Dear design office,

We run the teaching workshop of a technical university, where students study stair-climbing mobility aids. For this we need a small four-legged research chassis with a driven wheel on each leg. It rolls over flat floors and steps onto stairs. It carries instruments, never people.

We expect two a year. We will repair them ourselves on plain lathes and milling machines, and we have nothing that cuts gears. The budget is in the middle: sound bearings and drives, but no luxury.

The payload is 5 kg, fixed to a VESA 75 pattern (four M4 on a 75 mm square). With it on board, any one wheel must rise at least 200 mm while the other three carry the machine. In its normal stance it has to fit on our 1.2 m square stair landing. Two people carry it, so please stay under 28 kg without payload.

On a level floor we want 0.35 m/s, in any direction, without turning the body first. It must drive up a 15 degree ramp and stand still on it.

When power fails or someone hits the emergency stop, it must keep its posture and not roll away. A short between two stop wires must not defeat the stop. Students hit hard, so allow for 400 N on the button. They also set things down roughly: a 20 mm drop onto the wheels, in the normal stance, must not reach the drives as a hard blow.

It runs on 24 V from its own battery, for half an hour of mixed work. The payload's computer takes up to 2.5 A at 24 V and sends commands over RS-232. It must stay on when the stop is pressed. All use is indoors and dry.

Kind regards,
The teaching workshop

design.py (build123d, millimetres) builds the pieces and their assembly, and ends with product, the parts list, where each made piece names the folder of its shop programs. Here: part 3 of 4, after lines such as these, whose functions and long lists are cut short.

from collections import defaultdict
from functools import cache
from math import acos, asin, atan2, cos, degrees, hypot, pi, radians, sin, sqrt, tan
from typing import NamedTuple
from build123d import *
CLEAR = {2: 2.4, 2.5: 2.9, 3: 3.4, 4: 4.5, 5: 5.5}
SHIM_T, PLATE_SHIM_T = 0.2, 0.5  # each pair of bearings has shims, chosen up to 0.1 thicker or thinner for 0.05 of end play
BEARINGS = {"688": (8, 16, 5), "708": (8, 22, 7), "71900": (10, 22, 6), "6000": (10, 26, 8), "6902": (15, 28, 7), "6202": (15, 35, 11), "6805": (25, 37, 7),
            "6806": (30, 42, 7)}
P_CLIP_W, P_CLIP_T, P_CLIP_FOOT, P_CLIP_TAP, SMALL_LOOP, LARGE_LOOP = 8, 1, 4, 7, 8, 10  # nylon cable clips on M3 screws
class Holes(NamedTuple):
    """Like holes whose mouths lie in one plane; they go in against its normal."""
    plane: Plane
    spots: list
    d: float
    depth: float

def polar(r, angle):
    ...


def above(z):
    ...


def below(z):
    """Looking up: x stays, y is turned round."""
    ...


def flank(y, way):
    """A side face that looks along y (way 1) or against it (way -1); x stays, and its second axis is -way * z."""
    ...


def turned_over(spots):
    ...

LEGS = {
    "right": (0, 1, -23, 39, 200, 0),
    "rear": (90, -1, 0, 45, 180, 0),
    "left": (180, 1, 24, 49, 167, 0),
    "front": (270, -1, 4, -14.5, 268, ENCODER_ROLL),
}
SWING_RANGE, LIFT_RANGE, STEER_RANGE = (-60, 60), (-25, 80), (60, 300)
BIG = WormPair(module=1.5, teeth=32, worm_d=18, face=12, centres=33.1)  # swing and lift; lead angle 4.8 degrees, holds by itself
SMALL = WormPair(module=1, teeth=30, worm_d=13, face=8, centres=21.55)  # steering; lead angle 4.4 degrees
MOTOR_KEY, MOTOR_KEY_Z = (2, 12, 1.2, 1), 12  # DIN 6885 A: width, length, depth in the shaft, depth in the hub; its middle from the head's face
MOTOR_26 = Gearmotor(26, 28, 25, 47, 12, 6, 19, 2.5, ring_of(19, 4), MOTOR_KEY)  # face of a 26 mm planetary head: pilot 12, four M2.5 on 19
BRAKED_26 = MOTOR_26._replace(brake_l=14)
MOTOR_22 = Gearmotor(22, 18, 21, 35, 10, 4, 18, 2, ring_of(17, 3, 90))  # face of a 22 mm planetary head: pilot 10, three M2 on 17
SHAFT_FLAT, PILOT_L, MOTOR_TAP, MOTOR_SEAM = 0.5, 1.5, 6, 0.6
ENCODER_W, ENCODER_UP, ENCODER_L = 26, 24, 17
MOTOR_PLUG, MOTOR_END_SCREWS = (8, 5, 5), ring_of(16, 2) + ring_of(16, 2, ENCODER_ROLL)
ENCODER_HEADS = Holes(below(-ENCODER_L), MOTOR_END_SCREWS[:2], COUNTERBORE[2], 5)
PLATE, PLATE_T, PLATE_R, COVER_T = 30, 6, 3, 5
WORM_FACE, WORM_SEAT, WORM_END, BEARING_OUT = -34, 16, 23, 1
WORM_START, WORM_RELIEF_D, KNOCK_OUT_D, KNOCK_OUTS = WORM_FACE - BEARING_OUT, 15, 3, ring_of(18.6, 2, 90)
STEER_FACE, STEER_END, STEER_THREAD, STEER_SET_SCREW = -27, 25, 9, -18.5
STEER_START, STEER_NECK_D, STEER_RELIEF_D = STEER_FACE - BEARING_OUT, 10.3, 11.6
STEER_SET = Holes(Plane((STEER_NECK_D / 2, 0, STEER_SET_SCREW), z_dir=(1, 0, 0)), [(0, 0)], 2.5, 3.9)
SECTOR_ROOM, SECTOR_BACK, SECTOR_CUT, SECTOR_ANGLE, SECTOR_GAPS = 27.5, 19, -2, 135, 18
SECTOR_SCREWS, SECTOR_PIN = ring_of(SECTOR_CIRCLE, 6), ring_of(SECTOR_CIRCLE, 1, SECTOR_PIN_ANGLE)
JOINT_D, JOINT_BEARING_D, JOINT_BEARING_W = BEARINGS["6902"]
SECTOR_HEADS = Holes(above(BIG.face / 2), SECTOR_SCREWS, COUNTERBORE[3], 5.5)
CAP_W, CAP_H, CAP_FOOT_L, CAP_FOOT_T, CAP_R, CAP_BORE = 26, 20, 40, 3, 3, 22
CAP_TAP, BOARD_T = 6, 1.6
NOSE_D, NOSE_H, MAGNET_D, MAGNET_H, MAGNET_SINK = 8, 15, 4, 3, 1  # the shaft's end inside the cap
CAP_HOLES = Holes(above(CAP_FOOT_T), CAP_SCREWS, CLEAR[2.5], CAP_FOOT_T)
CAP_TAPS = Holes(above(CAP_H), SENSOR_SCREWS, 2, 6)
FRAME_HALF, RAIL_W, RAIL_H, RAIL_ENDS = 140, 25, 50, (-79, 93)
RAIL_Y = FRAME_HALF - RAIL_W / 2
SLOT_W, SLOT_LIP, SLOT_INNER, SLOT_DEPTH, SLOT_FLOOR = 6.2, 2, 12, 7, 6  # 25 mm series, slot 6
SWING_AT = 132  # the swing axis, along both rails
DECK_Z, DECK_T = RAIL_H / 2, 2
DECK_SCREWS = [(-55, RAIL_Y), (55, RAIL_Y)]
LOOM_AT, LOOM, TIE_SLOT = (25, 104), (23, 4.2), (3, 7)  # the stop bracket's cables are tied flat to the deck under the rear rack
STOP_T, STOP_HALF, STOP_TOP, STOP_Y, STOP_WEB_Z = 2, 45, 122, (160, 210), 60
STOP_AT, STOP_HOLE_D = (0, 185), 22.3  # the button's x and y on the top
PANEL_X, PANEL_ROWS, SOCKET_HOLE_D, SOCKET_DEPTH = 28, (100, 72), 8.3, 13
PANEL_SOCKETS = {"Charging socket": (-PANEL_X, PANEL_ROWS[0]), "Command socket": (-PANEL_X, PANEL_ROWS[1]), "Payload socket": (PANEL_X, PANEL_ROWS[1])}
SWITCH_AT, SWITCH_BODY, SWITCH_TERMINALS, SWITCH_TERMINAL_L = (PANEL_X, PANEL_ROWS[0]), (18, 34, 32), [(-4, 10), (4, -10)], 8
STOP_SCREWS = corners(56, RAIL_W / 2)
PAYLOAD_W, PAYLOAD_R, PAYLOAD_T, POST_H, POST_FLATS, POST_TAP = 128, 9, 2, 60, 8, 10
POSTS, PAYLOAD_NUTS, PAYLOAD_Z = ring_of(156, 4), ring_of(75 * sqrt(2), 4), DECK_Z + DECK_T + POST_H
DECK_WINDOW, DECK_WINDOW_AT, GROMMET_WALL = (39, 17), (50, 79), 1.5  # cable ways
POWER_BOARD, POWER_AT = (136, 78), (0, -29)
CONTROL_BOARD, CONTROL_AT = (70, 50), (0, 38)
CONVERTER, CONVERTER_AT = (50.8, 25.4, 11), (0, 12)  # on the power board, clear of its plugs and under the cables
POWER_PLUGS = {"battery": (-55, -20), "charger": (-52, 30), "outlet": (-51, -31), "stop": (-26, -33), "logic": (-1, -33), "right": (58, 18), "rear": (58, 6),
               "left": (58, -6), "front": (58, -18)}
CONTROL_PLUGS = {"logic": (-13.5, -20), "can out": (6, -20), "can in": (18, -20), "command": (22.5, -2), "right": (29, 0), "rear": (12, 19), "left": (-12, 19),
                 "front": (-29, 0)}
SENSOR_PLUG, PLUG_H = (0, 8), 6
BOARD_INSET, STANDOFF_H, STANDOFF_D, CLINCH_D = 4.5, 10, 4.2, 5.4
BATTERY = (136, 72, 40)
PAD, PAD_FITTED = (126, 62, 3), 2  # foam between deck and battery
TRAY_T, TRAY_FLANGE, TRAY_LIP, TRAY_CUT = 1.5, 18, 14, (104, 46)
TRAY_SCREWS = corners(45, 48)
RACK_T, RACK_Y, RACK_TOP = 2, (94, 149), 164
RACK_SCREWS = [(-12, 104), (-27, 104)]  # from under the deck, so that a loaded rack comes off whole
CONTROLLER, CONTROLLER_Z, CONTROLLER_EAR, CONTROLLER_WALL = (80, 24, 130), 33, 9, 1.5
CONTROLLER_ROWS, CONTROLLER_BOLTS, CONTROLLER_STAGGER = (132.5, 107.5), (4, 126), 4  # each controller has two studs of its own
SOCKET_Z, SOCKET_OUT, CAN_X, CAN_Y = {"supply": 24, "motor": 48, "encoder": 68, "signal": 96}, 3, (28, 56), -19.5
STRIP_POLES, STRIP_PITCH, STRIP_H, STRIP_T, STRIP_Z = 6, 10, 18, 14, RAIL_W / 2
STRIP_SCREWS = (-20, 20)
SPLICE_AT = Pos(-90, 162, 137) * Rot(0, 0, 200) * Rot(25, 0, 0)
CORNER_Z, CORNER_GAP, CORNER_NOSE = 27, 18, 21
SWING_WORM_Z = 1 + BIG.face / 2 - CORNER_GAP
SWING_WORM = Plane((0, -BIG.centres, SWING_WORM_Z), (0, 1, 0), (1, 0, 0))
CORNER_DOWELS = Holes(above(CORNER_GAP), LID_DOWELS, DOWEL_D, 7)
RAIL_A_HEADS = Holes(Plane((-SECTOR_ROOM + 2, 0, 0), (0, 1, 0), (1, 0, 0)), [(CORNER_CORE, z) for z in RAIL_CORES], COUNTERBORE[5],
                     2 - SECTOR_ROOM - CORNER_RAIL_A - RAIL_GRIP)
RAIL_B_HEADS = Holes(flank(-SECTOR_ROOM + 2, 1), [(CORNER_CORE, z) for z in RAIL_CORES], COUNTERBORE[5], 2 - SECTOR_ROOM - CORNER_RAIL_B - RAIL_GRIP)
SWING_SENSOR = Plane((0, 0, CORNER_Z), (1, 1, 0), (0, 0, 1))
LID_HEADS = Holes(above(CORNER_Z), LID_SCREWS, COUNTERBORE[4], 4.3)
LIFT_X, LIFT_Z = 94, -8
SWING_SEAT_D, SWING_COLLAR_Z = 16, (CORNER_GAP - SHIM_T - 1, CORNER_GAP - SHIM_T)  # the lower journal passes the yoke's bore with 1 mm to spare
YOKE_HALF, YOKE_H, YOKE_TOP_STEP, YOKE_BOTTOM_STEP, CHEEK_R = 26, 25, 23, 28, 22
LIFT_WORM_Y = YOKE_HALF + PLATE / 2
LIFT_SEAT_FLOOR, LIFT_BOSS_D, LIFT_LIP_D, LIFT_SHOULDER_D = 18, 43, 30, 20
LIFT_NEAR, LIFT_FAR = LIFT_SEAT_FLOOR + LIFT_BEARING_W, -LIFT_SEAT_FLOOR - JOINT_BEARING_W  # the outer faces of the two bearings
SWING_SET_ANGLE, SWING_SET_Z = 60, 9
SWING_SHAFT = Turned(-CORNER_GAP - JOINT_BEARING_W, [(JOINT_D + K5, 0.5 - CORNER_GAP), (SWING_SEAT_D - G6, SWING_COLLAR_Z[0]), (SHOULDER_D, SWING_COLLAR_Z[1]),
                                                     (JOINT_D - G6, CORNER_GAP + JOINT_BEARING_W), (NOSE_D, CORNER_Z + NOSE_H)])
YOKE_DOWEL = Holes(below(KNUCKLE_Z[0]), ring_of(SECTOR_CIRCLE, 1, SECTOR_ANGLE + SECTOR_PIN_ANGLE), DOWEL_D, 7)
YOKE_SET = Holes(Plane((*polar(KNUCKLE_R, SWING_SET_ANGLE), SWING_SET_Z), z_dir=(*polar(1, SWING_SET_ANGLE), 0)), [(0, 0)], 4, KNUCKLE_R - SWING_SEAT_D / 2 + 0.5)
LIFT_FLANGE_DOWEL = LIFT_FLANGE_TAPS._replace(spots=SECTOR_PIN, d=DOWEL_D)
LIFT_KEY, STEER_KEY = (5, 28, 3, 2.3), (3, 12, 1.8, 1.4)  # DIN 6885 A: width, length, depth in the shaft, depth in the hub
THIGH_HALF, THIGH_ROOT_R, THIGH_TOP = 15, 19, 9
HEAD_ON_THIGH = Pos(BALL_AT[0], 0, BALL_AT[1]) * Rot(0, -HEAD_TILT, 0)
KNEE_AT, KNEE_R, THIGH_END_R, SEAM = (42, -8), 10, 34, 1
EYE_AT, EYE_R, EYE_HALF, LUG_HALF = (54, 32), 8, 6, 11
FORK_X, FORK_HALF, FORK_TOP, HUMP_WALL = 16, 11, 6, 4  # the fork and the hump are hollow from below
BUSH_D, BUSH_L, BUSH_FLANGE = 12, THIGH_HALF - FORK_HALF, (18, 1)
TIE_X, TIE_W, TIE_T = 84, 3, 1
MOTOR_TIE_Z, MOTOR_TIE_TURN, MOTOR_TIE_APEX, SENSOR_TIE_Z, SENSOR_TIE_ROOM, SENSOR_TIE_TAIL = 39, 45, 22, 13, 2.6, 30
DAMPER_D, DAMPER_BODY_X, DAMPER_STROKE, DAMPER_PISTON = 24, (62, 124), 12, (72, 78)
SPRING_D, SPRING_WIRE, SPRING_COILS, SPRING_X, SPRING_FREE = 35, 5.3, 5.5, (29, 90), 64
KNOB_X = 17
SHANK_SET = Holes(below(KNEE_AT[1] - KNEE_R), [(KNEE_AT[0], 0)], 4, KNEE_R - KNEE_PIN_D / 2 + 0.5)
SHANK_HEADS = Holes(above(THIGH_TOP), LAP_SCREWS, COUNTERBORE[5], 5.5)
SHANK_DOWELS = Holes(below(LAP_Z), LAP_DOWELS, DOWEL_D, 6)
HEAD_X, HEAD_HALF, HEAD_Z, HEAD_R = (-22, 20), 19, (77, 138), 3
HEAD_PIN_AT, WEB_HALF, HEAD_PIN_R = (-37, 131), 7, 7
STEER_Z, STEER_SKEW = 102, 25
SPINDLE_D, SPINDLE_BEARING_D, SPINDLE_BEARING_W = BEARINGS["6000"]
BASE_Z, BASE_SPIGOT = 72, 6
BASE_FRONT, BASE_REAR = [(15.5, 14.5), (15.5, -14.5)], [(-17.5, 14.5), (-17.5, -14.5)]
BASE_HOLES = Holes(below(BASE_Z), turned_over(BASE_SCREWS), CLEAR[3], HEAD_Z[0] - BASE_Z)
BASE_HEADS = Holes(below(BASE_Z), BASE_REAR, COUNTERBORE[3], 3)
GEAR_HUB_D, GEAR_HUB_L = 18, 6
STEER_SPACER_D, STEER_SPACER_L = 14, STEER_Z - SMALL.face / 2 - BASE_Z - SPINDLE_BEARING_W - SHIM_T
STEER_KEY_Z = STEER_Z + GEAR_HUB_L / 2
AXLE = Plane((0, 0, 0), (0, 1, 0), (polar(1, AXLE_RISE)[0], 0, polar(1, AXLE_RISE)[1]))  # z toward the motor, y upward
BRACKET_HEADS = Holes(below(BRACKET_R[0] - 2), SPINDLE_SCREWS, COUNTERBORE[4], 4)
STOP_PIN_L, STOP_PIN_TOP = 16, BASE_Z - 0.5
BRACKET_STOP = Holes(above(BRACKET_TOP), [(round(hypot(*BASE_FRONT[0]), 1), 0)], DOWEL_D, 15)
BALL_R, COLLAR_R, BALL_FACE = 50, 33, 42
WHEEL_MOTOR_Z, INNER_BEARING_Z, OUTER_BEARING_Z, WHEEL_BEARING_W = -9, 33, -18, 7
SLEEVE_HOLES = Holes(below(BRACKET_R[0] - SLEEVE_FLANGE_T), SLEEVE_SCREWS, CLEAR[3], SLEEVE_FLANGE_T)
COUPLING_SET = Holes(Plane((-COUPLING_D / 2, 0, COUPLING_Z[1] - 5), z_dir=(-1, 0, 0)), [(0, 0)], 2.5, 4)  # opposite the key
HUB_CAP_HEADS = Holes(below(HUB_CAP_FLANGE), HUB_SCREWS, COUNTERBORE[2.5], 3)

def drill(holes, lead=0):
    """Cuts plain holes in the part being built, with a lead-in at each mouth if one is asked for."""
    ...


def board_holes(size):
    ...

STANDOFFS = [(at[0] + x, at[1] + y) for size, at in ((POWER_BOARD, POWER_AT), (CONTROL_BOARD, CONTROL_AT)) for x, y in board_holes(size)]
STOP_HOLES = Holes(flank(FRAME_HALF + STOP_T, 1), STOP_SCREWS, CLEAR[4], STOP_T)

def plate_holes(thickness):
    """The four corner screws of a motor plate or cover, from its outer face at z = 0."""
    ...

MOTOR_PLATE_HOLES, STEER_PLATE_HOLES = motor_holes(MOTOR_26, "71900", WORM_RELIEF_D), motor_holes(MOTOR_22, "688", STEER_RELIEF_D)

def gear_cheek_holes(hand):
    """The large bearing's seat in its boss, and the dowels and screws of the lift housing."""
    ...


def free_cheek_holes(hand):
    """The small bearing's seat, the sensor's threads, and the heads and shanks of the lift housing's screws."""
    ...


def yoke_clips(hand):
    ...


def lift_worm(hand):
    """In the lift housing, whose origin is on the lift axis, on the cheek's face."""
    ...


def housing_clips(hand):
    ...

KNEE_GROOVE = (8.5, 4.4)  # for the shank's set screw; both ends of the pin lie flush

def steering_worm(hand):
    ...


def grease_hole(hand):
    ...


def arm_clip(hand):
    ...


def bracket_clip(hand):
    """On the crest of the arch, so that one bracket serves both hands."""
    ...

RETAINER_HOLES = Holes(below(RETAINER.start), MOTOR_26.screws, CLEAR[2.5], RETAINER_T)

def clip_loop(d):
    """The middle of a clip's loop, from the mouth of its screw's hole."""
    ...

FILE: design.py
def cable_clip(d):
    """A loop along y, whose two ends lie on each other under the screw."""
    x, _, z = clip_loop(d)
    with BuildPart() as part:
        with BuildSketch(Plane.XZ):
            with Locations((-P_CLIP_FOOT, 0)):
                Rectangle(P_CLIP_FOOT + x, 2 * P_CLIP_T, align=Align.MIN)
            with Locations((x, z)):
                Circle(d / 2 + P_CLIP_T)
                Circle(d / 2, mode=Mode.SUBTRACT)
        extrude(amount=P_CLIP_W / 2, both=True)
        drill(Holes(above(2 * P_CLIP_T), [(0, 0)], CLEAR[3], 2 * P_CLIP_T))
    return part.part


# ================================================================ where everything goes
class Leg:
    """The frames of one leg's links, on a body that lies at the given place."""

    def __init__(self, name, body, angles=None):
        heading, self.hand, *posed, self.steer, self.encoder_roll = LEGS[name]
        self.swing, self.lift = angles or posed
        self.name, self.motor_ends, self.encoders, self.sensors, self.clips = name, {}, {}, {}, {}
        self.side = body * Rot(0, 0, heading - 45)
        self.next_side = self.side * Rot(0, 0, -90)
        self.strip = self.side * Pos(0, 0, STRIP_Z) * flank(FRAME_HALF, 1).location
        self.corner = self.side * Pos(SWING_AT, SWING_AT, 0)
        self.root = self.corner * Rot(0, 0, 45)
        self.hip = self.root * Rot(0, 0, self.swing)
        self.thigh = self.hip * Pos(LIFT_X, 0, LIFT_Z) * Rot(0, self.lift, 0)
        self.head = self.thigh * HEAD_ON_THIGH
        self.damper = self.thigh * Pos(EYE_AT[0], 0, EYE_AT[1]) * Rot(0, -degrees(atan2(DAMPER_LINE.Z, DAMPER_LINE.X)), 0)
        self.fork = self.head * Rot(0, 0, self.steer)
        self.axle = self.fork * AXLE.location

    def link(self, link):
        return f"{self.name} {link}"


def point(frame, at=(0, 0, 0)):
    return (frame * Pos(*at)).position


def way(frame, along=(0, 0, 1)):
    return (point(frame, along) - frame.position).normalized()


def listed(vector):
    return [round(v, 5) for v in vector]


def standing_body():
    """The body's place when the right, rear and left balls lie on the floor."""
    right, rear, left = (Leg(name, Location()).head.position for name in ("right", "rear", "left"))
    up = (rear - right).cross(left - right).normalized()
    floor = Plane(up * (right.dot(up) - BALL_R), Vector(0, 1, 0).cross(up), up)
    return floor.location.inverse()


DAMPER_LINE = point(HEAD_ON_THIGH, (HEAD_PIN_AT[0], 0, HEAD_PIN_AT[1])) - Vector(EYE_AT[0], 0, EYE_AT[1])
BODY = standing_body()
X, Y, Z, FLIP = (1, 0, 0), (0, 1, 0), (0, 0, 1), Rot(180, 0, 0)
places, bodies = defaultdict(list), defaultdict(list, frame=[])
joins, joints, couples, loops, stops, springs, drives, cables = ([] for _ in range(8))


def damper_travel():
    """How far the knee and the upper eye have turned when the damper has used its stroke."""
    to_eye = Vector(EYE_AT[0] - KNEE_AT[0], 0, EYE_AT[1] - KNEE_AT[1])
    beam, lever = to_eye.length, (to_eye + DAMPER_LINE).length
    angle = lambda a, b, opposite: degrees(acos((a**2 + b**2 - opposite**2) / (2 * a * b)))
    extended, closed = DAMPER_LINE.length, DAMPER_LINE.length - DAMPER_STROKE
    return angle(beam, lever, extended) - angle(beam, lever, closed), angle(beam, closed, lever) - angle(beam, extended, lever)


def place(piece, where, body="frame"):
    """Notes one copy, and gives its name."""
    places[piece].append(where)
    bodies[body].append(name := f"{piece}-{len(places[piece])}")
    return name


def put(copies, frame=None, along=Z, travel=40):
    """A step of the order: the copies come from that way of the frame."""
    step = {"put": [copies] if isinstance(copies, str) else list(copies)}
    return step if frame is None else {**step, "from": listed(way(frame, along)), "travel": travel}


def put_along(copies, frame, *moves):
    return {**put(copies), "path": [listed(point(frame, move) - frame.position) for move in moves]}


def group(name, *steps):
    return {"group": name, "steps": list(steps)}


def fasten(piece, frame, holes, body="frame", sunk=False, travel=30):
    """Screws, pins or nuts at the mouths of holes (at their floors, if sunk), as a step of the order."""
    seat = frame * holes.plane.offset(-holes.depth if sunk else 0).location
    return put([place(piece, seat * Pos(x, y, 0), body) for x, y in holes.spots], seat, Z, travel)


def dowels(frame, holes, host, body):
    """The first of a pair is a diamond pin, whose lands stand across the line to the round one."""
    seat, (*others, (x, y)) = frame * holes.plane.offset(0.5 - holes.depth).location, holes.spots
    pins = [place("Dowel 4x12", seat * Pos(x, y, 0), body),
            *[place("Diamond pin 4x12", seat * Pos(u, v, 0) * Rot(0, 0, degrees(atan2(y - v, x - u))), body) for u, v in others]]
    joins.extend([pin, host, "press"] for pin in pins)
    return put(pins, seat, Z, 30)


def set_screw(piece, frame, hole, top, body):
    """Its top lies that far from the axis of the shaft that it bears on."""
    radius = hypot(hole.plane.origin.X, hole.plane.origin.Y)
    return fasten(piece, frame, hole._replace(depth=radius - top), body, sunk=True, travel=12)


def bearing(size, where, shaft, housing):
    """Both rings, from z = 0 up; shaft and housing are (copy, body), with no copy where the ring slides into place."""
    rings = [place(f"{size} {ring} ring", where, body) for ring, (_, body) in (("inner", shaft), ("outer", housing))]
    joins.extend([ring, host, "press"] for ring, (host, _) in zip(rings, (shaft, housing)) if host)
    return rings


def hinge(name, on, moves, frame, axis=Z, span=None, now=0, **more):
    limits = {"range": [round(end - now, 2) for end in span]} if span else {}
    joints.append({"name": name, "type": "hinge", "on": on, "moves": moves, "at": listed(frame.position), "axis": listed(way(frame, axis)), **limits, **more})


def meshed(pair, worm, wheel):
    """The worm's place, turned until its crest lies in a gap of the wheel, and the way along it that the wheel's teeth move."""
    mesh = point(wheel.inverse() * worm)
    centre = point(worm.inverse() * wheel)
    angle, pitch = degrees(atan2(mesh.Y, mesh.X)), 360 / pair.teeth
    to_gap = (pitch / 2 - angle + pitch / 2) % pitch - pitch / 2
    sense = way(wheel, (-mesh.Y, mesh.X, 0)).dot(way(worm))
    return worm * Rot(0, 0, degrees(atan2(centre.Y, centre.X)) - sense * to_gap * pair.teeth), round(sense)


def motor_key(shaft_at, body):
    """The key in a gearhead's shaft, as a step of the order."""
    return put(place("Key 2x2x12", shaft_at * Pos(MOTOR_26.shaft_d / 2 - MOTOR_KEY[2], 0, MOTOR_KEY_Z), body), shaft_at, X, 10)


def worm_drive(leg, axis, fixed, worm_at, wheel, wheel_at, joint_axis):
    """Gearmotor, plate, shim, worm and near bearing are built aside. Gives the far bearing, that group, and the steps that follow its going in."""
    small, name = axis == "steer", leg.link(axis)
    turning = f"{name} worm"
    pair, motor, face, start = (SMALL, MOTOR_22, STEER_FACE, STEER_START) if small else (BIG, MOTOR_26, WORM_FACE, WORM_START)
    spun, sense = meshed(pair, worm_at, wheel_at)
    back = Pos(0, 0, face - PLATE_SHIM_T - PLATE_T)
    plate_at, title = worm_at * back, {"swing": "Swing", "lift": "Lift", "steer": "Steering"}[axis]
    unit = [place(f"{title} gearmotor", plate_at, fixed), place(f"{title} output shaft", spun * back, turning)]
    leg.motor_ends[axis] = plate_at * Pos(0, 0, motor.end)
    worm = place("Steering worm" if small else "Worm", spun, turning)
    sizes, far = (("688", "688"), STEER_END - BEARINGS["688"][2]) if small else (("71900", "708"), WORM_SEAT)
    near_rings = bearing(sizes[0], worm_at * Pos(0, 0, start), (worm, turning), (None, fixed))
    far_rings = bearing(sizes[1], worm_at * Pos(0, 0, far), (None, turning), (None, fixed))
    keys = [] if small else [motor_key(spun * back, turning)]
    grubs = [set_screw("Set screw M2.5x3", spun, STEER_SET, motor.shaft_d / 2 - SHAFT_FLAT + 3, turning)] if small else []
    hinge(turning, fixed, turning, worm_at)
    couples.append({"follows": turning, "drive": name, "ratio": -sense * round(way(wheel_at).dot(joint_axis)) * pair.teeth, "between": [worm, wheel]})
    drives.append({"joint": name, "by": unit[:2], **RATINGS[axis]})
    built = group(f"{name} drive", put(unit), *keys, put(place("Steering motor plate" if small else "Motor plate", plate_at, fixed), worm_at, Z, 25),
                  fasten("Screw M2x6" if small else "Screw M2.5x6", plate_at, (STEER_PLATE_HOLES if small else MOTOR_PLATE_HOLES)[-1], fixed, sunk=True),
                  put(place("Steering worm shim" if small else "Worm shim", worm_at * Pos(0, 0, face - PLATE_SHIM_T), fixed), worm_at, Z, 20),
                  group(turning, put(worm), put(near_rings, worm_at, (0, 0, -1), 10)), put("@" + turning, worm_at, Z, 20), *grubs)
    screws = fasten("Screw M2.5x10", plate_at, plate_holes(PLATE_T)[1], fixed, sunk=True, travel=motor.head_l + motor.motor_l + 12)
    return far_rings, built, [screws, *([] if small else encoder_on(leg, axis, fixed))]


def encoder_on(leg, axis, body):
    where = leg.encoders[axis] = leg.motor_ends[axis] * Rot(0, 0, leg.encoder_roll * (axis == "lift"))
    return [put(place("Encoder", where, body), where, (0, 0, -1), 20), fasten("Screw M2x16", where, ENCODER_HEADS, body, sunk=True, travel=22)]


def angle_sensor(leg, axis, base, body, shaft, turning):
    """A magnet in the shaft's end, and the board over it on its cap."""
    leg.sensors[axis] = base * Pos(0, 0, CAP_H)
    magnet = place("Magnet", base * Pos(0, 0, NOSE_H - MAGNET_SINK), turning)
    joins.append([magnet, shaft, "glue"])
    return [put(magnet, base, Z, 10), put(place("Sensor cap", base, body), base, Z, 25), fasten("Screw M2.5x8", base, CAP_HOLES, body),
            put(place("Sensor board", base * Pos(0, 0, CAP_H), body), base, Z, 10), fasten("Screw M2x6", base * Pos(0, 0, BOARD_T), CAP_TAPS, body, travel=10)]


def screwed_in(name, worm_at, pair, in_mesh):
    """A drive's worm screws itself into its wheel over the last stretch of its way."""
    return {**put_along(f"@{name} drive", worm_at, (0, 0, -in_mesh), (0, 0, in_mesh - 62)), "lead": round(pair.lead, 4), "at": listed(worm_at.position)}


def tied(piece, where, body, host):
    joins.append([tie := place(piece, where, body), host, "tie"])
    return {"put": [tie], "in_place": "tied"}


def clipped(leg, name, d, frame, holes, body):
    """Cable clips and their screws; the leg notes where their loops lie."""
    seats = [frame * holes.plane.location * Pos(*spot, 0) for spot in holes.spots]
    leg.clips[name] = body, [seat * Pos(*clip_loop(d)) for seat in seats]
    return [put([place(f"Cable clip {d}", seat, body) for seat in seats], seats[0], Z, 10),
            fasten("Screw M3x8", frame, holes._replace(plane=holes.plane.offset(2 * P_CLIP_T)), body, travel=12)]


def pinned(piece, frame, half, clip, body):
    """A headed pin along the frame's z, and its E-clip."""
    return [put(place(piece, frame, body), frame, (0, 0, -1), 2 * half + 6), put(place(clip, frame * Pos(0, 0, half + 0.15), body), frame, (-1, 0, 0), 12)]


def build_swing(leg, housing):
    """Gives the yoke, the steps that put the drive into its housing on the bench, and those that hang the hip in the frame."""
    hip, name, worm_at = leg.link("hip"), leg.link("swing"), leg.corner * SWING_WORM.location
    sector_at = leg.hip * Pos(0, 0, SWING_WORM_Z) * Rot(0, 0, -SECTOR_ANGLE) * FLIP
    yoke = place("Hip yoke left" if leg.hand > 0 else "Hip yoke right", leg.hip, hip)
    sector, lid = place("Worm sector", sector_at, hip), place("Corner lid", leg.corner)
    shaft = place("Swing shaft", leg.hip * Rot(0, 0, SWING_SET_ANGLE), hip)
    lower = bearing("6902", leg.corner * Pos(0, 0, SWING_SHAFT.start), (shaft, hip), (housing, "frame"))
    upper = bearing("6902", leg.corner * Pos(0, 0, CORNER_GAP), (None, hip), (lid, "frame"))
    hinge(name, "frame", hip, leg.corner, Z, SWING_RANGE, leg.swing)
    far_rings, drive, screws = worm_drive(leg, "swing", "frame", worm_at, sector, sector_at, way(leg.corner))
    on_bench = [put(lower, leg.corner, Z, 50), dowels(leg.corner, CORNER_DOWELS, housing, "frame"), put(far_rings, worm_at, (0, 0, -1), 65), drive,
                put(f"@{name} drive", worm_at, (0, 0, -1), 65), *screws]
    return yoke, on_bench, [
        group(hip, put(yoke), dowels(leg.hip, YOKE_DOWEL, yoke, hip), put(sector, sector_at, Z, 20),
              fasten("Screw M3x12", sector_at, SECTOR_HEADS._replace(spots=SECTOR_SCREWS[::2]), hip, sunk=True)),
        put("@" + hip, leg.corner, Y, 70), put(shaft, leg.corner, Z, 60), put(place("Joint shim", leg.hip * Pos(0, 0, SWING_COLLAR_Z[1]), hip), leg.corner, Z, 30),
        set_screw("Set screw M4x10", leg.hip, YOKE_SET, SWING_SEAT_D / 2 - SHAFT_FLAT + 10, hip),
        group(f"{name} lid", put(lid), put(upper, leg.corner, (0, 0, -1), 12)), put(f"@{name} lid", leg.corner, Z, 30),
        fasten("Screw M4x12", leg.corner, LID_HEADS, sunk=True),
        *angle_sensor(leg, "swing", leg.corner * SWING_SENSOR.location, "frame", shaft, hip)]


def build_lift(leg, yoke):
    hip, link, name, hand = leg.link("hip"), leg.link("thigh"), leg.link("lift"), leg.hand
    toward = polar(1, SECTOR_ANGLE)
    axis = leg.thigh * Plane((0, 0, 0), (toward[0], 0, toward[1]), (0, hand, 0)).location
    box_at, sector_at = leg.hip * Pos(LIFT_X, hand * YOKE_HALF, LIFT_Z), axis * Pos(0, 0, LIFT_WORM_Y)
    worm_at = box_at * lift_worm(hand).location
    thigh, shaft, sector = place("Thigh", leg.thigh, link), place("Lift shaft", axis, link), place("Worm sector", sector_at, link)
    housing = place("Lift housing left" if hand > 0 else "Lift housing right", box_at, hip)
    key = place("Key 5x5x28", axis * Rot(0, 0, 180) * Pos(JOINT_D / 2 - LIFT_KEY[2], 0, 0), link)
    near_rings = bearing("6202", axis * Pos(0, 0, LIFT_SEAT_FLOOR), (shaft, link), (yoke, hip))
    far_rings = bearing("6902", axis * Pos(0, 0, LIFT_FAR), (None, link), (yoke, hip))
    near_shim, far_shim = (place("Joint shim", axis * Pos(0, 0, z), link) for z in (THIGH_HALF, -THIGH_HALF - SHIM_T))
    near_spacer, far_spacer = (place("Lift spacer", axis * Pos(0, 0, z), link) for z in (THIGH_HALF + SHIM_T, -LIFT_SEAT_FLOOR))
    bushes = {side: place("Knee bush", leg.thigh * Pos(KNEE_AT[0], 0, KNEE_AT[1]) * flank(side * FORK_HALF, -side).location, link) for side in (1, -1)}
    joins.extend([bush, thigh, "press"] for bush in bushes.values())
    hinge(name, hip, link, leg.thigh, Y, LIFT_RANGE, leg.lift)
    worm_rings, drive, screws = worm_drive(leg, "lift", hip, worm_at, sector, sector_at, way(leg.thigh, Y))
    leg.motor_tie = leg.motor_ends["lift"] * Pos(0, 0, MOTOR_TIE_Z) * Rot(0, 0, hand * MOTOR_TIE_TURN)
    back = (0, 0, -1)
    return [
        group(f"{name} shaft", put(shaft), dowels(axis, LIFT_FLANGE_DOWEL._replace(depth=LIFT_FLANGE_DOWEL.depth + 0.5), shaft, link),
              put(near_rings, axis, back, 70), put(near_spacer, axis, back, 65), put(near_shim, axis, back, 60), put(key, axis, (-1, 0, 0), 20)),
        group(link, put(thigh), *[put_along(bush, leg.thigh, (0, -side * (BUSH_L + 2), 0), (0, 0, -25)) for side, bush in bushes.items()]),
        put("@" + link, leg.thigh, X, 60), put(f"@{name} shaft", axis, Z, 75), put(far_shim, axis, back, 30), put(far_spacer, axis, back, 30),
        put(far_rings, axis, back, 30), put(place("Lock nut M12x1", axis * Pos(0, 0, LIFT_FAR) * FLIP, link), axis, back, 20),
        put(sector, axis, Z, 25), fasten("Screw M3x10", sector_at, SECTOR_HEADS, link, sunk=True),
        dowels(leg.hip, gear_cheek_holes(hand)[1], yoke, hip),
        group(f"{name} housing", put(housing), put(worm_rings, worm_at, back, 65), *clipped(leg, "housing", LARGE_LOOP, box_at, housing_clips(hand), hip)),
        put(f"@{name} housing", axis, Z, 35), fasten("Screw M5x60", leg.hip, free_cheek_holes(hand)[2], hip, sunk=True, travel=65),
        *clipped(leg, "cheek", SMALL_LOOP, leg.hip, yoke_clips(hand), hip),
        drive, screwed_in(name, worm_at, BIG, 26), *screws,
        tied("Motor tie", leg.motor_tie, hip, drives[-1]["by"][0]),
        *angle_sensor(leg, "lift", leg.hip * Pos(LIFT_X, 0, LIFT_Z) * flank(-hand * YOKE_HALF, -hand).location, hip, shaft, link)]


def build_head(leg):
    """The steering head with its shank, as a group."""
    link, fork, name = leg.link("head"), leg.link("fork"), leg.link("steer")
    gear_at, worm_at, top = leg.fork * Pos(0, 0, STEER_Z), leg.head * steering_worm(leg.hand).location, leg.head * Pos(0, 0, HEAD_Z[1])
    head, base = place("Steering head left" if leg.hand > 0 else "Steering head right", leg.head, link), place("Head base", leg.head, link)
    shank, spindle, gear = place("Shank", leg.thigh, link), place("Spindle", leg.fork, fork), place("Steering gear", gear_at, fork)
    lower = bearing("6000", leg.head * Pos(0, 0, BASE_Z), (spindle, fork), (base, link))
    upper = bearing("6000", top * Pos(0, 0, -SPINDLE_BEARING_W), (None, fork), (head, link))
    under_gear, over_gear = -SMALL.face / 2 - SHIM_T, SMALL.face / 2 + GEAR_HUB_L
    shims = [place("Spindle shim", gear_at * Pos(0, 0, z), fork) for z in (under_gear, over_gear)]
    spacers = [place("Steering spacer", gear_at * Pos(0, 0, z), fork) for z in (under_gear - STEER_SPACER_L, over_gear + SHIM_T)]
    hinge(name, link, fork, leg.head, Z, STEER_RANGE, leg.steer)
    worm_rings, drive, screws = worm_drive(leg, "steer", link, worm_at, gear, gear_at, way(leg.head))
    cover_at = worm_at * Pos(0, 0, STEER_END + COVER_T) * FLIP
    return group(
        link, put(head),
        group(f"{name} spindle", put(spindle), put(lower, leg.head, Z, 90), put(base, leg.head, Z, 90), put(spacers[0], leg.head, Z, 80),
              put(shims[0], leg.head, Z, 60), put(place("Key 3x3x12", leg.fork * Pos(SPINDLE_D / 2 - STEER_KEY[2], 0, STEER_KEY_Z), fork), leg.fork, X, 25),
              put(gear, leg.head, Z, 65), put(shims[1], leg.head, Z, 50), put(spacers[1], leg.head, Z, 50)),
        put(f"@{name} spindle", leg.head, (0, 0, -1), 85), fasten("Screw M3x8", leg.head, BASE_HEADS, link, sunk=True),
        fasten("Screw M3x12", leg.head, BASE_HOLES._replace(spots=BASE_FRONT), link),
        put(upper, leg.head, Z, 30), put(place("Lock nut M8", leg.fork * Pos(0, 0, HEAD_Z[1]), fork), leg.head, Z, 20),
        drive, screwed_in(name, worm_at, SMALL, 19), *screws, put(worm_rings, worm_at, Z, 10), put(place("Worm cover", cover_at, link), worm_at, Z, 10),
        fasten("Screw M2.5x8", cover_at, plate_holes(COVER_T)[1], link, sunk=True, travel=10), fasten("Button screw M4x6", leg.head, grease_hole(leg.hand), link),
        group(leg.link("shank"), put(shank), dowels(leg.thigh, SHANK_DOWELS, shank, link)), put_along("@" + leg.link("shank"), leg.thigh, (0, 0, 14), (-45, 0, 0)),
        fasten("Screw M5x16", leg.thigh, SHANK_HEADS, link, sunk=True), *angle_sensor(leg, "steer", top, link, spindle, fork),
        tied("Sensor tie", top * Pos(0, 0, SENSOR_TIE_Z), link, f"Sensor cap-{len(places['Sensor cap'])}"),
        tied("Cable tie", leg.thigh * Pos(TIE_X, 0, 0), link, shank), *clipped(leg, "arm", SMALL_LOOP, leg.head, arm_clip(leg.hand), link))


def build_knee(leg):
    thigh, head, rod, cylinder = (leg.link(link) for link in ("thigh", "head", "damper rod", "damper"))
    across, lower_eye = Rot(-90 * leg.hand, 0, 0) * Rot(0, 0, 90 * leg.hand), leg.damper * Pos(DAMPER_LINE.length, 0, 0)
    knee_at = leg.thigh * Pos(KNEE_AT[0], 0, KNEE_AT[1])
    unit = [place("Damper rod", leg.damper, rod), place("Damper body", leg.damper, cylinder), place("Damper knob", leg.damper * Pos(KNOB_X, 0, 0), rod)]
    spring = place("Spring", leg.damper * Pos(SPRING_X[0], 0, 0) * Rot(0, 90, 0), rod)
    ring = place("Preload ring", leg.damper * Pos(SPRING_X[1], 0, 0) * Rot(0, 90, 0), cylinder)
    knee_travel, eye_travel = damper_travel()
    hinge(leg.link("knee"), thigh, head, knee_at, (0, -1, 0), (0, knee_travel))
    hinge(leg.link("damper eye"), thigh, rod, leg.damper, Y, (-eye_travel, 0))
    joints.append({"name": cylinder, "type": "slide", "on": rod, "moves": cylinder, "at": listed(point(leg.damper, (DAMPER_PISTON[0], 0, 0))),
                   "axis": listed(way(leg.damper, (-1, 0, 0))), "range": [0, DAMPER_STROKE]})
    loops.append({"between": [cylinder, head], "at": listed(lower_eye.position), "axis": listed(way(lower_eye, Y))})
    stops.extend({"joint": leg.link("knee"), "at": round(at, 2), "between": unit[:2]} for at in (0, knee_travel))
    springs.append({"copy": spring, "from": [rod, listed(point(leg.damper, (SPRING_X[0], 0, 0)))],
                    "to": [cylinder, listed(point(leg.damper, (SPRING_X[1], 0, 0)))]})
    return [put("@" + head, leg.thigh, X, 50), put(place("Knee pin", knee_at * across, head), knee_at * across, (0, 0, -1), 2 * THIGH_HALF + 6),
            fasten("Set screw M4x5", leg.thigh, SHANK_SET._replace(depth=KNEE_R - KNEE_GROOVE[0] / 2 - 5), head, sunk=True, travel=12),
            group(cylinder, put(unit), put(spring, leg.damper, X, 125), put(ring, leg.damper, X, 70)), put("@" + cylinder, leg.damper, Z, 50),
            *pinned("Damper pin", leg.damper * across, LUG_HALF, "E-clip 4", thigh),
            *pinned("Damper pin", lower_eye * across, LUG_HALF, "E-clip 4", cylinder)]


def build_wheel(leg):
    fork, wheel, back = leg.link("fork"), leg.link("wheel"), (0, 0, -1)
    bracket, sleeve = place("Wheel bracket", leg.fork, fork), place("Motor sleeve", leg.axle, fork)
    hub, tread = place("Wheel hub", leg.axle, wheel), place("Tread", leg.axle, wheel)
    stop_pin = place("Dowel 4x16", leg.fork * Pos(*BRACKET_STOP.spots[0], STOP_PIN_TOP - STOP_PIN_L), fork)
    face = leg.axle * Pos(0, 0, WHEEL_MOTOR_Z) * Rot(0, 180, 0)
    shaft_at, leg.motor_ends["wheel"] = face * Rot(0, 0, 180), face * Pos(0, 0, BRAKED_26.end)
    unit = [place("Wheel gearmotor", face, fork), place("Wheel output shaft", shaft_at, wheel)]
    # This inner ring is a push fit up to the sleeve's shoulder; its balls, which are not drawn, keep it there
    inner = bearing("6806", leg.axle * Pos(0, 0, INNER_BEARING_Z), (sleeve, fork), (hub, wheel))
    outer = bearing("6805", leg.axle * Pos(0, 0, OUTER_BEARING_Z), (None, fork), (hub, wheel))
    joins.extend([[stop_pin, bracket, "press"], [tread, hub, "press"]])
    hinge(wheel, fork, wheel, leg.axle)
    drives.append({"joint": wheel, "by": unit[:2], **RATINGS["wheel"]})
    return [group(fork, put(bracket), put(stop_pin, leg.fork, Z, 20), *clipped(leg, "bracket", SMALL_LOOP, leg.fork, bracket_clip(leg.hand), fork)),
            put("@" + fork, leg.fork, back, 20), fasten("Screw M4x12", leg.fork, BRACKET_HEADS, fork, sunk=True),
            put(sleeve, leg.axle, back, 50), fasten("Screw M3x12", leg.axle, SLEEVE_HOLES, fork),
            group(f"{wheel} drive", put(unit), motor_key(shaft_at, wheel)), put(f"@{wheel} drive", leg.axle, Z, 130), *encoder_on(leg, "wheel", fork),
            put(place("Wheel coupling", leg.axle, wheel), leg.axle, back, 20),
            set_screw("Set screw M2.5x3", leg.axle, COUPLING_SET, MOTOR_26.shaft_d / 2 + 3, wheel),
            group(wheel, put(hub), put(inner, leg.axle, Z, 15)), put("@" + wheel, leg.axle, back, 90), put(outer, leg.axle, back, 50),
            put(place("Bearing retainer", leg.axle, fork), leg.axle, back, 45), fasten("Screw M2.5x16", leg.axle, RETAINER_HOLES, fork, travel=55),
            put(place("Hub cap", leg.axle, wheel), leg.axle, back, 30), fasten("Screw M2.5x8", leg.axle, HUB_CAP_HEADS, wheel, sunk=True),
            put(tread, leg.axle, back, 95)]


def build_rail(leg):
    """A rail with its slot nuts; the rear one also has those of the stop bracket."""
    on_face = lambda x, z: Pos(x, 0, z) * flank(FRAME_HALF - SLOT_LIP, 1).location
    nuts = [*[("Slot nut M4", Pos(x, y, DECK_Z - SLOT_LIP)) for x, y in DECK_SCREWS], *[("Slot nut M3", on_face(x, STRIP_Z)) for x in STRIP_SCREWS],
            *[("Slot nut M4", on_face(x, z)) for x, z in STOP_SCREWS if leg.name == "rear"]]
    return group(leg.link("rail"), put(place("Rail", leg.side * Pos(0, RAIL_Y, 0))),
                 *[put(place(piece, leg.side * where), leg.side, X, 165) for piece, where in sorted(nuts, key=lambda nut: nut[1].position.X)])


def build_frame(legs, housings, swing_drives):
    """Each corner gets one rail and its swing drive on the bench, where a straight driver reaches the drive's screws; then the four are joined."""
    steps = [build_rail(leg) for leg in legs]
    for k, (leg, housing, drive) in enumerate(zip(legs, housings, swing_drives)):
        steps += [group(leg.link("corner"), put(housing), put("@" + legs[k - 1].link("rail"), leg.corner, (0, -1, 0), 20),
                        fasten("Screw M5x16", leg.corner, RAIL_B_HEADS, sunk=True, travel=20), *drive),
                  put("@" + leg.link("corner"), leg.side if k else None, Z, 70)]
    return steps + [fasten("Screw M5x16", leg.corner, RAIL_A_HEADS, sunk=True, travel=20) for leg in legs]


def controller_frame(side, row, left):
    half = CONTROLLER[1] / 2
    return side * (Pos(RACK_T / 2, row + half, CONTROLLER_Z) if left else Pos(-RACK_T / 2, row - half, CONTROLLER_Z) * Rot(0, 0, 180))


def build_rack(leg):
    """The bracket is loaded on the bench, each controller on studs of its own, and screwed to the deck from below."""
    rack, foot = place("Rack bracket", leg.side), leg.side * Pos(0, 0, DECK_Z + DECK_T + RACK_T)
    nuts = [place("Clinch nut M4", foot * Pos(*at, 0)) for at in RACK_SCREWS]
    pressed, hung = [put(nuts, foot, Z, 10)], []
    for left in (True, False):
        frames = [controller_frame(leg.side, row, left) for row in CONTROLLER_ROWS]
        spots = [(CONTROLLER_STAGGER - CONTROLLER[1] / 2, z) for z in CONTROLLER_BOLTS]
        for frame in frames:
            studs = [place("Stud M3x10", frame * Plane.YZ.offset(-RACK_T).location * Pos(*spot, 0)) for spot in spots]
            pressed.append(put(studs, frame, (-1, 0, 0), 15))
            hung += [put(place("Controller", frame), frame, X, 40), fasten("Lock nut M3", frame, Holes(Plane.YZ.offset(CONTROLLER_WALL), spots, 3, 0), travel=88)]
    joins.extend([copy, rack, "press"] for step in pressed for copy in step["put"])
    return [group(leg.link("rack"), put(rack), *pressed, *hung), put("@" + leg.link("rack"), leg.side, Z, 140),
            fasten("Button screw M4x8", leg.side, Holes(below(DECK_Z), turned_over(RACK_SCREWS), 4, 0), travel=60)]


def on_panel(side, spot):
    """A place on the outer face of the stop bracket's web; z looks outward and y down."""
    return side * Pos(spot[0], 0, spot[1]) * flank(STOP_Y[1], 1).location


def build_stop(side):
    button_at, switch_at, back, sockets = side * Pos(*STOP_AT, STOP_TOP), on_panel(side, SWITCH_AT), (0, 0, -1), []
    for piece, spot in PANEL_SOCKETS.items():
        where = on_panel(side, spot)
        sockets += [put(place(piece, where), where, Z, 20), put(place("Nut M8x1", where * Pos(0, 0, -STOP_T - 4)), where, back, 15)]
    return [group("stop", put(place("Stop bracket", side)), *sockets, put(place("Stop button", button_at), side, Z, 40),
                  put(place("Button nut", button_at * Pos(0, 0, -STOP_T - 6)), side, back, 35),
                  put(place("Main switch", switch_at * Pos(0, 0, -STOP_T)), switch_at, back, 75), put(place("Nut M12x1", switch_at), switch_at, Z, 25)),
            put("@stop", side, Y, 40), fasten("Button screw M4x8", side, STOP_HOLES)]


def build_deck(legs):
    """Deck, battery, boards, racks, terminal strips, stop button and payload plate."""
    side, back = legs[1].side, (0, 0, -1)
    top, under, plate_at = side * Pos(0, 0, DECK_Z + DECK_T), side * Pos(0, 0, DECK_Z), side * Pos(0, 0, PAYLOAD_Z)
    deck, plate = place("Deck", under), place("Payload plate", plate_at)
    standoffs, nuts = [place("Standoff M3x10", under * Pos(*at, 0)) for at in STANDOFFS], [place("Clinch nut M4", top * Pos(*at, 0)) for at in TRAY_SCREWS]
    payload_nuts = [place("Clinch nut M4", plate_at * Pos(*at, 0) * FLIP) for at in PAYLOAD_NUTS]
    joins.extend([copy, deck, "press"] for copy in standoffs + nuts)
    joins.extend([copy, plate, "press"] for copy in payload_nuts)
    steps = []
    for leg in legs:
        steps += [put(place("Terminal strip", leg.strip), leg.strip, Z, 20),
                  fasten("Screw M3x10", leg.strip, Holes(above(4), [(x, 0) for x in STRIP_SCREWS], 3, 0))]
    grommets = [place("Grommet", leg.side * Pos(*DECK_WINDOW_AT, DECK_Z)) for leg in legs]
    steps += [group("deck", put(deck), put(standoffs, side, back, 15), put(nuts, side, Z, 10), put(grommets, side, Z, 10),
                    put([place("Payload post", top * Pos(*at, 0)) for at in POSTS], side, Z, 15), fasten("Button screw M4x8", under, Holes(below(0), POSTS, 4, 0))),
              put("@deck", side, Z, 60), *[fasten("Button screw M4x8", leg.side, Holes(above(DECK_Z + DECK_T), DECK_SCREWS, 4, 0)) for leg in legs]]
    power_at, control_at = (under * Pos(*at, STANDOFF_H) for at in (POWER_AT, CONTROL_AT))
    power, control = place("Power board", power_at), place("Control board", control_at)
    converter = place("Payload converter", power_at * Pos(*CONVERTER_AT, BOARD_T))
    joins.append([converter, power, "glue"])  # soldered, and bonded against shaking
    steps.append(group("power board", put(power), put(converter, side, Z, 20)))
    for board, size, where in (("@power board", POWER_BOARD, power_at), (control, CONTROL_BOARD, control_at)):
        steps += [put(board, side, Z, 60), fasten("Screw M3x8", where, Holes(above(BOARD_T), board_holes(size), 3, 0))]
    joins.append([pad := place("Battery pad", under), deck, "glue"])
    steps += [put(pad, side, back, 60), put(place("Battery", under * Pos(0, 0, -PAD_FITTED - BATTERY[2])), side, back, 60),
              put(place("Battery tray", under), side, back, 60), fasten("Button screw M4x6", under, Holes(below(-TRAY_T), TRAY_SCREWS, 4, 0))]
    steps += [tied("Deck tie", under * Pos(*LOOM_AT, 0) * Plane.XZ.location, "frame", deck), *[step for leg in legs for step in build_rack(leg)]]
    return steps + [*build_stop(side), group("payload", put(plate), put(payload_nuts, side, back, 10)), put("@payload", side, Z, 90),
                    fasten("Button screw M4x8", plate_at, Holes(above(PAYLOAD_T), POSTS, 4, 0)),
                    put(place("Wire connector", legs[3].side * SPLICE_AT), side, Z, 40)]

# At the joint: motor torque (26 or 10 mN m) x gearhead (70 to 80%) x worm (40%; 33% from rest, when the lift's peak still gives 33 N m).
# The peak is the controller's current limit, set for the gearheads. The lift's is allowed for 2 s at most, to spare the worm's flanks.
RATINGS = {"swing": {"rated": 12, "peak": 22, "speed": 31}, "lift": {"rated": 32, "peak": 40, "speed": 12},
           "steer": {"rated": 2.3, "peak": 5, "speed": 55}, "wheel": {"rated": 1.2, "peak": 3, "speed": 750, "brake": True}}


def build():
    legs = [Leg(name, BODY) for name in LEGS]
    housings, swing_drives, order = [place("Corner housing", leg.corner) for leg in legs], [], []
    for leg, housing in zip(legs, housings):
        yoke, drive, swing = build_swing(leg, housing)
        swing_drives.append(drive)
        order += [*swing, *build_lift(leg, yoke), build_head(leg), *build_knee(leg), *build_wheel(leg)]
    return legs, build_frame(legs, housings, swing_drives) + order + build_deck(legs)


# ================================================================ cables
# 24 V main rail: from the battery (25.2 V, 40 A; 4 mm2) through the main switch, a 35 A breaker on the service panel, to the power board.
# There 220 uF and a 30 V clamp damp the surge at switching on. The main switch cuts everything, the charging socket too.
# 24 V drives' rail: from the main rail through two relays in series to four 10 A fuses,
# one for each rack's terminal strip (1.5 mm2), and on to that rack's four controllers (0.75 mm2).
# Each motor has a 5 A controller of its own, which also feeds and reads its encoder and is enabled over CAN.
# Their current limits are 2 A for swing, 1.4 A for lift, 1 A for steering and 2.8 A for a wheel: at most 9.8 A in a rack, and 29 A in all.
# Brakes: each wheel's controller lifts its brake (24 V, 0.1 A) from its brake output, over two more cores of the motor's cable.
# When the drives' rail is cut, the second relay empties it through 1.5 ohms and the brakes' springs apply. Worms hold swing, lift and steering.
# Stop (4-core cable): one of the button's contacts breaks the plus side of the first relay's coil, the other the minus side of the second's,
# so a short from one channel to the other blows the coils' fuse and drops both. The control board reads both contacts, and the voltage behind each relay,
# over the 9-core cable. It closes the relays only on a new command, after a precharge through 4.7 ohms, if the contacts agreed and no relay has stuck.
# 5 V rail: 1 A from the power board's converter, on the main rail, for the control board.
# Payload: the main rail feeds a 24 V, 60 W converter of its own on the power board, and that the 3-pole socket through a 3 A fuse (0.5 mm2),
# so its computer stays up at a stop.
# Its commands come as RS-232 from the 4-pole socket to a keyed plug on the control board.
# Each leg's three angle sensors take 3.3 V from the control board and go to its analogue inputs.
# CAN runs from the control board through all controllers and back.
# The wires to the strips and the service panel lie on the deck, under the controllers; none passes under a rail.
# The long pair from the front strip feeds one controller's switching inputs
SLEEVED, RED, ORANGE, GREY = "black rubber", "#b3201c rubber", "#d9772a rubber", "#8c8c86 rubber"
DOWNWARD = (0, 0, -1)


def cable(d, finish, *stations):
    """Each station is (body, frame, place in it), and the cable's direction there if that matters."""
    at = [point(frame, spot) for _, frame, spot, *_ in stations]
    smooth = lambda k: ((at[k] - at[k - 1]).normalized() + (at[k + 1] - at[k]).normalized()).normalized()
    cables.append({"d": d, "finish": finish, "through": [[body, listed(at[k]), listed(way(frame, along[0]) if along else smooth(k))] for k,
                                                         (body, frame, _, *along) in enumerate(stations)]})


def on(body, frame, *spots, side=1):
    """Stations on one body; a spot is (x, y, z), or that and a direction. side -1 mirrors them in y."""
    return [(body, frame, *[(x, side * y, z) for x, y, z in (spot if len(spot) == 2 else [spot])]) for spot in spots]


def backwards(stations):
    return [(body, frame, spot, *[tuple(-v for v in a) for a in along]) for body, frame, spot, *along in stations[::-1]]


def socket(leg, side, row, name, across=0):
    """Out of a socket on a controller next to the leg's corner; side 1 is the leg's left."""
    where = controller_frame(leg.side if side > 0 else leg.next_side, CONTROLLER_ROWS[row], side > 0)
    return on("frame", where, ((CONTROLLER[0] + SOCKET_OUT, -CONTROLLER[1] / 2, SOCKET_Z[name] + across), X))


def plug(where, spot, across=0):
    """Down into an upright plug on a board."""
    return ("frame", where, (spot[0] + across, spot[1], BOARD_T + PLUG_H), DOWNWARD)


def over_boards(start, end, height, bend):
    """From a station that looks up to one that looks down, level at that height of the body, with bends of that radius."""
    first, last = (point(BODY.inverse() * frame, spot) for _, frame, spot, *_ in (start, end))
    run = Vector(last.X - first.X, last.Y - first.Y, 0)
    shares = (bend / run.length, 1 - bend / run.length) if run.length > 2.5 * bend else (0.5,)
    return [start, *[("frame", BODY, (first.X + run.X * share, first.Y + run.Y * share, height), tuple(run)) for share in shares], end]


def through(leg, clips, run, across=0, up=0):
    """Through a row of clips, along their y (run 1) or against it, at that place in their loops."""
    body, loops = leg.clips[clips]
    return [(body, loop, (across, end * run * P_CLIP_W / 2, up), (0, run, 0)) for loop, end in ((loops[0], -1), (loops[-1], 1))]


def motor_end(leg, axis, body, name, across=0):
    """Along the motor into its plug, or into its encoder's."""
    where, y, z = {"motor": (leg.motor_ends[axis], MOTOR_26.motor_d / 2 + 2.2, MOTOR_PLUG[2]), "encoder": (leg.encoders[axis], ENCODER_UP - 2, 0)}[name]
    return on(body, where, (across, y + 1.5, z + 11), ((across, y, z), DOWNWARD))


def sensor_end(leg, axis, body):
    return [(body, *plug(leg.sensors[axis], SENSOR_PLUG)[1:])]


def lay_motor_cables(leg):
    h, (hip, thigh, head, fork) = leg.hand, (leg.link(link) for link in ("hip", "thigh", "head", "fork"))

    def slack(g):
        """The loop for steering lies beside the head, and under its arm when the wheel is steered toward the worm's side."""
        turn, corner = h * (leg.steer - 180) / 20, ((-23 - g / 3, -21.6 - g, 97), (0.8, -0.6, 0.1))
        if turn < -2:
            return [*on(head, leg.head, corner, ((-5, -34 - g, 86), (0.3, -0.1, -0.95)), ((-9 - g, -26, 70 - g), (-0.5, 0.75, -0.4)), side=h),
                    *on(fork, leg.fork, ((-7, 21 + g, 69), X), side=h)]
        return [*on(head, leg.head, corner, ((-1, 2 * turn - 34 - g, 102 + 3 * turn), (0.9, -0.4, turn / 5 - 0.3)),
                    ((11 + 4 * turn, 2 * turn - 37 - g, 88 + 6 * turn), (0.1 + turn / 4, 0.2, -1)), side=h),
                *on(fork, leg.fork, ((2 * turn - 3, 29 + g, 72 + 4 * turn), (0.8, -0.5, -0.4 - turn / 5)), side=h)]

    bow = {side: max(0, side * leg.swing / 2) for side in (1, -1)}  # on the side that the hip is swung to, the slack lies over the swing axis
    for k, name in enumerate(("motor", "encoder")):
        g, pair, high = 4.6 * k, 2 * k - 1, CONTROLLER_Z + SOCKET_Z[name]
        halfway = leg.motor_ends["lift"] * Pos(0, 0, MOTOR_TIE_Z / 2) * Rot(0, 0, (h * MOTOR_TIE_TURN + k * leg.encoder_roll) / 2)
        cable(4.5, SLEEVED, *socket(leg, h, 0, name), *on("frame", leg.root, (-8, 19, high + 3), side=h),
              *on(hip, leg.hip, (24 - g, 18 - bow[h], high + 4), (45 - g, 43, high - 16), side=h), *through(leg, "housing", h, 1.55, 2.25 * pair),
              *on(hip, leg.hip, (56 - g, 56 + g, -60), (95, 62 + g, -80), (130, 64 + g, -40), (138, 62 + g, 4), (151 - g / 2, 59 - g / 2, 27 + g), side=h),
              *on(hip, leg.motor_tie, ((h * (2.3 - g), MOTOR_26.motor_d / 2 + 2.1, 0), DOWNWARD)),
              *on(hip, halfway, (0, MOTOR_26.motor_d / 2 + 2.5 + g, 0)), motor_end(leg, "lift", hip, name)[-1])
        from_above = (fork, leg.motor_ends["wheel"], (0, MOTOR_26.motor_d / 2 + 4, 3), (0.2 * h, -0.8, -0.6))
        wheel_plug = from_above if name == "motor" else motor_end(leg, "wheel", fork, name, -6 * h)[-1]
        cable(4, SLEEVED, *socket(leg, -h, 0, name), *on("frame", leg.root, (-8, 19, high + 3), side=-h),
              *on(hip, leg.hip, (24 + g, 16 - bow[-h], high + 4), (46 + g, 28, high - 20), side=-h), *through(leg, "cheek", h, -2 * pair),
              *on(hip, leg.hip, (43 + g, 36, -62), (62 + g, 28, -96 + g), side=-h),
              *on(thigh, leg.thigh, (52, 8 + g, -40), side=-h), *on(head, leg.thigh, ((TIE_X, 4 + g, -21), X), (135, 14 + g, -25), side=-h),
              *through(leg, "arm", h, 0, 2 * pair), *slack(2 * pair), *through(leg, "bracket", -h, 2 * pair), wheel_plug)
        cable(3.5, SLEEVED, *socket(leg, -h, 1, name), *on("frame", leg.root, ((-42, 1, 64 + 4 * g), (-0.4, -0.2, -0.9)), side=-h),
              *on("frame", leg.side, (78, 80, 44 + 2 * g), ((56 + g, 81, DECK_Z), (-0.2, 0.2, -1))), *motor_end(leg, "swing", "frame", name))
        # The steering cables follow the shank to beyond the lift motor's end, which a raised leg swings past.
        cable(3.5, SLEEVED, *socket(leg, h, 1, name), *on("frame", leg.root, ((-30, 9, high + 2), X), side=h),
              *on(hip, leg.hip, (25 - g, 12 - bow[h], high + 2), (46 - g, 37, high - 18), side=h), *through(leg, "housing", h, -2.6, 1.75 * pair),
              *on(hip, leg.hip, (45 - g, 44, -64), (64 - g, 28, -96 - g), side=h),
              *on(thigh, leg.thigh, (52, 8 + g, -40), side=h),
              *on(head, leg.thigh, ((TIE_X, 4 + g, -21), X), (110, 8 + g, -32 - g), (148, 30, -44 - g), (154, 55 + g, -16), side=h),
              *on(head, leg.motor_ends["steer"], ((h * (g - 2.3), 0, 0), Z)))


def lay_sensor_cables(leg, board):
    """Three ribbons from each leg, through the gap between the racks and under the payload plate to the control board."""
    h, (hip, thigh, head) = leg.hand, (leg.link(link) for link in ("hip", "thigh", "head"))
    spot = CONTROL_PLUGS[leg.name]

    def from_board(k):
        high, y = 100 + 7 * k, 6 * (k - 1)
        return [*backwards([plug(board, spot, 2.5 * (k - 1))]), ("frame", board, (spot[0] + 4 * (k - 1), spot[1], 26)),
                *on("frame", leg.root, (-132, y, 75), ((-113, y, 98), Z), (-96, y, high + 34 + 6 * k), ((-55, 0, high + 6), (1, 0, -0.5)))]

    cable(2.5, ORANGE, *from_board(0), *on("frame", leg.root, (-14, 4, 92)), *sensor_end(leg, "swing", "frame"))
    cable(2.5, ORANGE, *from_board(1), *on(hip, leg.hip, (14, 6, 114), (64, 36, 76), (88, 66, 22), side=-h), *sensor_end(leg, "lift", hip))
    cable(2.5, ORANGE, *from_board(2), *on(hip, leg.hip, (14, 16, 116), (44, 34, 84), side=-h), *through(leg, "cheek", h, 0, 2.7),
          *on(hip, leg.hip, (42, 41, -64), (60, 28, -102), side=-h),
          *on(thigh, leg.thigh, (58, 2, -44), side=-h), *on(head, leg.thigh, ((TIE_X, 0, -21), X), (125, 12, -28), side=-h),
          *on(head, leg.head, (-78, 22, 103), (-46, 23, 128), (-24, 14, 142), ((-(CAP_W + SENSOR_TIE_ROOM) / 2, 7, HEAD_Z[1] + SENSOR_TIE_Z), Z), side=-h),
          (head, leg.sensors["steer"], (SENSOR_PLUG[0] - 8, SENSOR_PLUG[1] - 2, 20)), *sensor_end(leg, "steer", head))


def lay_supply(leg, board, height):
    """From the power board under the rack to its terminal strip, whose poles wire loops bridge in threes; then to the outer controllers and the inner ones."""
    spot, entry, under_rack = POWER_PLUGS[leg.name], STRIP_H / 2, DECK_Z + DECK_T + RACK_T + 1.7
    for pole, finish in ((1, RED), (-1, SLEEVED)):
        x = pole * STRIP_PITCH / 2
        down = ("frame", leg.side, (1.8 * x, 73, 48), DOWNWARD)
        cable(3, finish, *over_boards(*backwards([plug(board, spot, -2 * pole)]), down, height, 17),
              *on("frame", leg.side, ((x, RACK_Y[0] + 3, under_rack), Y), ((x, FRAME_HALF - 4.5, under_rack + 0.7), Y)),
              *on("frame", leg.strip, ((x, -entry, 4.5), Y)))
        for far, low in ((3 * x, 17), (5 * x, 21)):
            cable(1.8, finish, *on("frame", leg.strip, ((x, entry, 4.5), Y), (((x + far) / 2, entry + low, low / 2), (pole, 0, 0)),
                                   ((far, entry, 4.5), (0, -1, 0))))
        for end in (1, -1):
            x, z = pole * STRIP_PITCH * (2 + end * pole / 2), CONTROLLER_Z + SOCKET_Z["supply"] + 4 * pole
            out = CONTROLLER[0] + SOCKET_OUT + RACK_T / 2
            cable(2.2, finish, *on("frame", leg.strip, ((x, -entry, 4.5), (0, -1, 0))),
                  *on("frame", leg.side, (x + end * 8, 154 + pole, 38 + 3 * pole), (end * 66, 154 + pole, z - 4), (end * (out + 13), 146, z),
                      ((end * out, CONTROLLER_ROWS[0] + 3, z), (-end, 0, 0))))
            cable(2.2, finish, *on("frame", leg.side, ((end * out, CONTROLLER_ROWS[0] - 3, z), (end, 0, 0)),
                                   ((end * (out + 10), sum(CONTROLLER_ROWS) / 2, z), (0, -1, 0)), ((end * out, CONTROLLER_ROWS[1] + 3, z), (-end, 0, 0))))


def lay_bus(legs, board):
    """Round the four racks; it begins and ends at the left corner."""
    top = CONTROLLER[2] - CONTROLLER_EAR + 4
    port = lambda side, row, left, k, along: ("frame", controller_frame(side, CONTROLLER_ROWS[row], left), (CAN_X[k], CAN_Y, top), along)

    def arc(start, end, rise):
        middle = (point(start[1], start[2]) + point(end[1], end[2])) / 2
        cable(3.5, GREY, start, ("frame", Pos(middle), (0, 0, rise)), end)

    right, rear, left, front = legs
    for leg in legs:
        chain = [((0, False, 0), (1, False, 1)), ((1, False, 0), (1, True, 0)), ((1, True, 1), (0, True, 0))]
        for (start, end), rise in zip(chain, (22, 56 if leg is right else 22, 22)):
            arc(port(leg.side, *start, Z), port(leg.side, *end, DOWNWARD), rise)
    for leg, rise in ((rear, 16), (right, 22)):
        arc(port(leg.side, 0, True, 1, Z), port(leg.next_side, 0, False, 1, DOWNWARD), rise)
    cable(3.5, GREY, port(front.side, 0, True, 1, Z), *on("frame", front.root, (-40, 54, 180), (-14, 44, 156), ((-4, 0, 126), (0, -1, 0)), (-14, -44, 156),
                                                          (-40, -54, 180)), port(front.next_side, 0, False, 1, DOWNWARD))
    for name, side, on_left, y in (("can out", left.side, True, 1), ("can in", left.next_side, False, -1)):
        spot = CONTROL_PLUGS[name]
        cable(3.5, GREY, port(side, 0, on_left, 1, Z),
              *on("frame", left.root, (-72, 30, 190), (-106, 16, 168), ((-112, 14, 100), DOWNWARD), (-132, 14, 76), side=y), ("frame", board, (*spot, 28)),
              plug(board, spot))


def lay_panel_cables(side, power, control):
    """From the battery and the boards to the stop bracket; side by side they pass the tie on the deck, and go on under the rear rack."""
    top, edge = DECK_Z + DECK_T, LOOM_AT[0] - LOOM[0] / 2
    out_of = lambda board, spot, across=0: backwards([plug(board, spot, across)])
    from_battery = lambda pole: on("frame", side, ((-BATTERY[0] / 2, 18 + 4 * pole, DECK_Z - 22), (-1, 0.5, 0.2)), ((-79, 40 + 2.5 * pole, top + 3), Z))

    def to_socket(name, across=0):
        x, z = PANEL_SOCKETS[name]
        return on("frame", side, ((0.85 * x + across, 180, z - 18), (x / 100, 0, 1)), ((x + across, STOP_Y[1] - SOCKET_DEPTH, z), Y))

    def to_switch(k):
        x, down = SWITCH_TERMINALS[k]
        return on("frame", on_panel(side, SWITCH_AT), ((x, down + 4, -STOP_T - SWITCH_BODY[2] - SWITCH_TERMINAL_L / 2), (0, -1, 0)))

    poles = ((1, RED), (-1, SLEEVED))
    # diameter, finish, start, height over the boards, x at the deck's edge, end
    runs = [*[(1.8, finish, out_of(power, POWER_PLUGS["charger"], 1.5 * pole), 61, 10 - pole, to_socket("Charging socket", -2 * pole)) for pole, finish in poles],
            (3, GREY, out_of(control, CONTROL_PLUGS["command"]), 57, 19, to_socket("Command socket")),
            (3.5, GREY, out_of(power, POWER_PLUGS["stop"]), 76, 22.5, on("frame", side, ((*STOP_AT, STOP_TOP - 32), Z))),
            *[(1.8, finish, out_of(power, POWER_PLUGS["outlet"], 3 * pole), 79, 32 + pole, to_socket("Payload socket", 2 * pole)) for pole, finish in poles[::-1]],
            (4, RED, out_of(power, POWER_PLUGS["battery"], 3.6), 82, 36.5, to_switch(0)), (4, RED, from_battery(1), 71, 41, to_switch(1))]
    for d, finish, (*lead, start), height, x, end in runs:
        lane, edge, z = edge + d / 2 + 0.1, edge + d + 0.15, top + d / 2 + 0.1
        cable(d, finish, *lead, *over_boards(start, ("frame", side, (lane, RACK_Y[0] - 14, z + 14), DOWNWARD), height, 20),
              *on("frame", side, ((lane, RACK_Y[0], z), Y), ((lane, LOOM_AT[1] + TIE_W, z), Y), ((x, RACK_Y[1] + 3, z), Y)), *end)
    *lead, start = from_battery(-1)
    cable(4, SLEEVED, *lead, *over_boards(start, plug(power, POWER_PLUGS["battery"], -3.6), 76, 20))
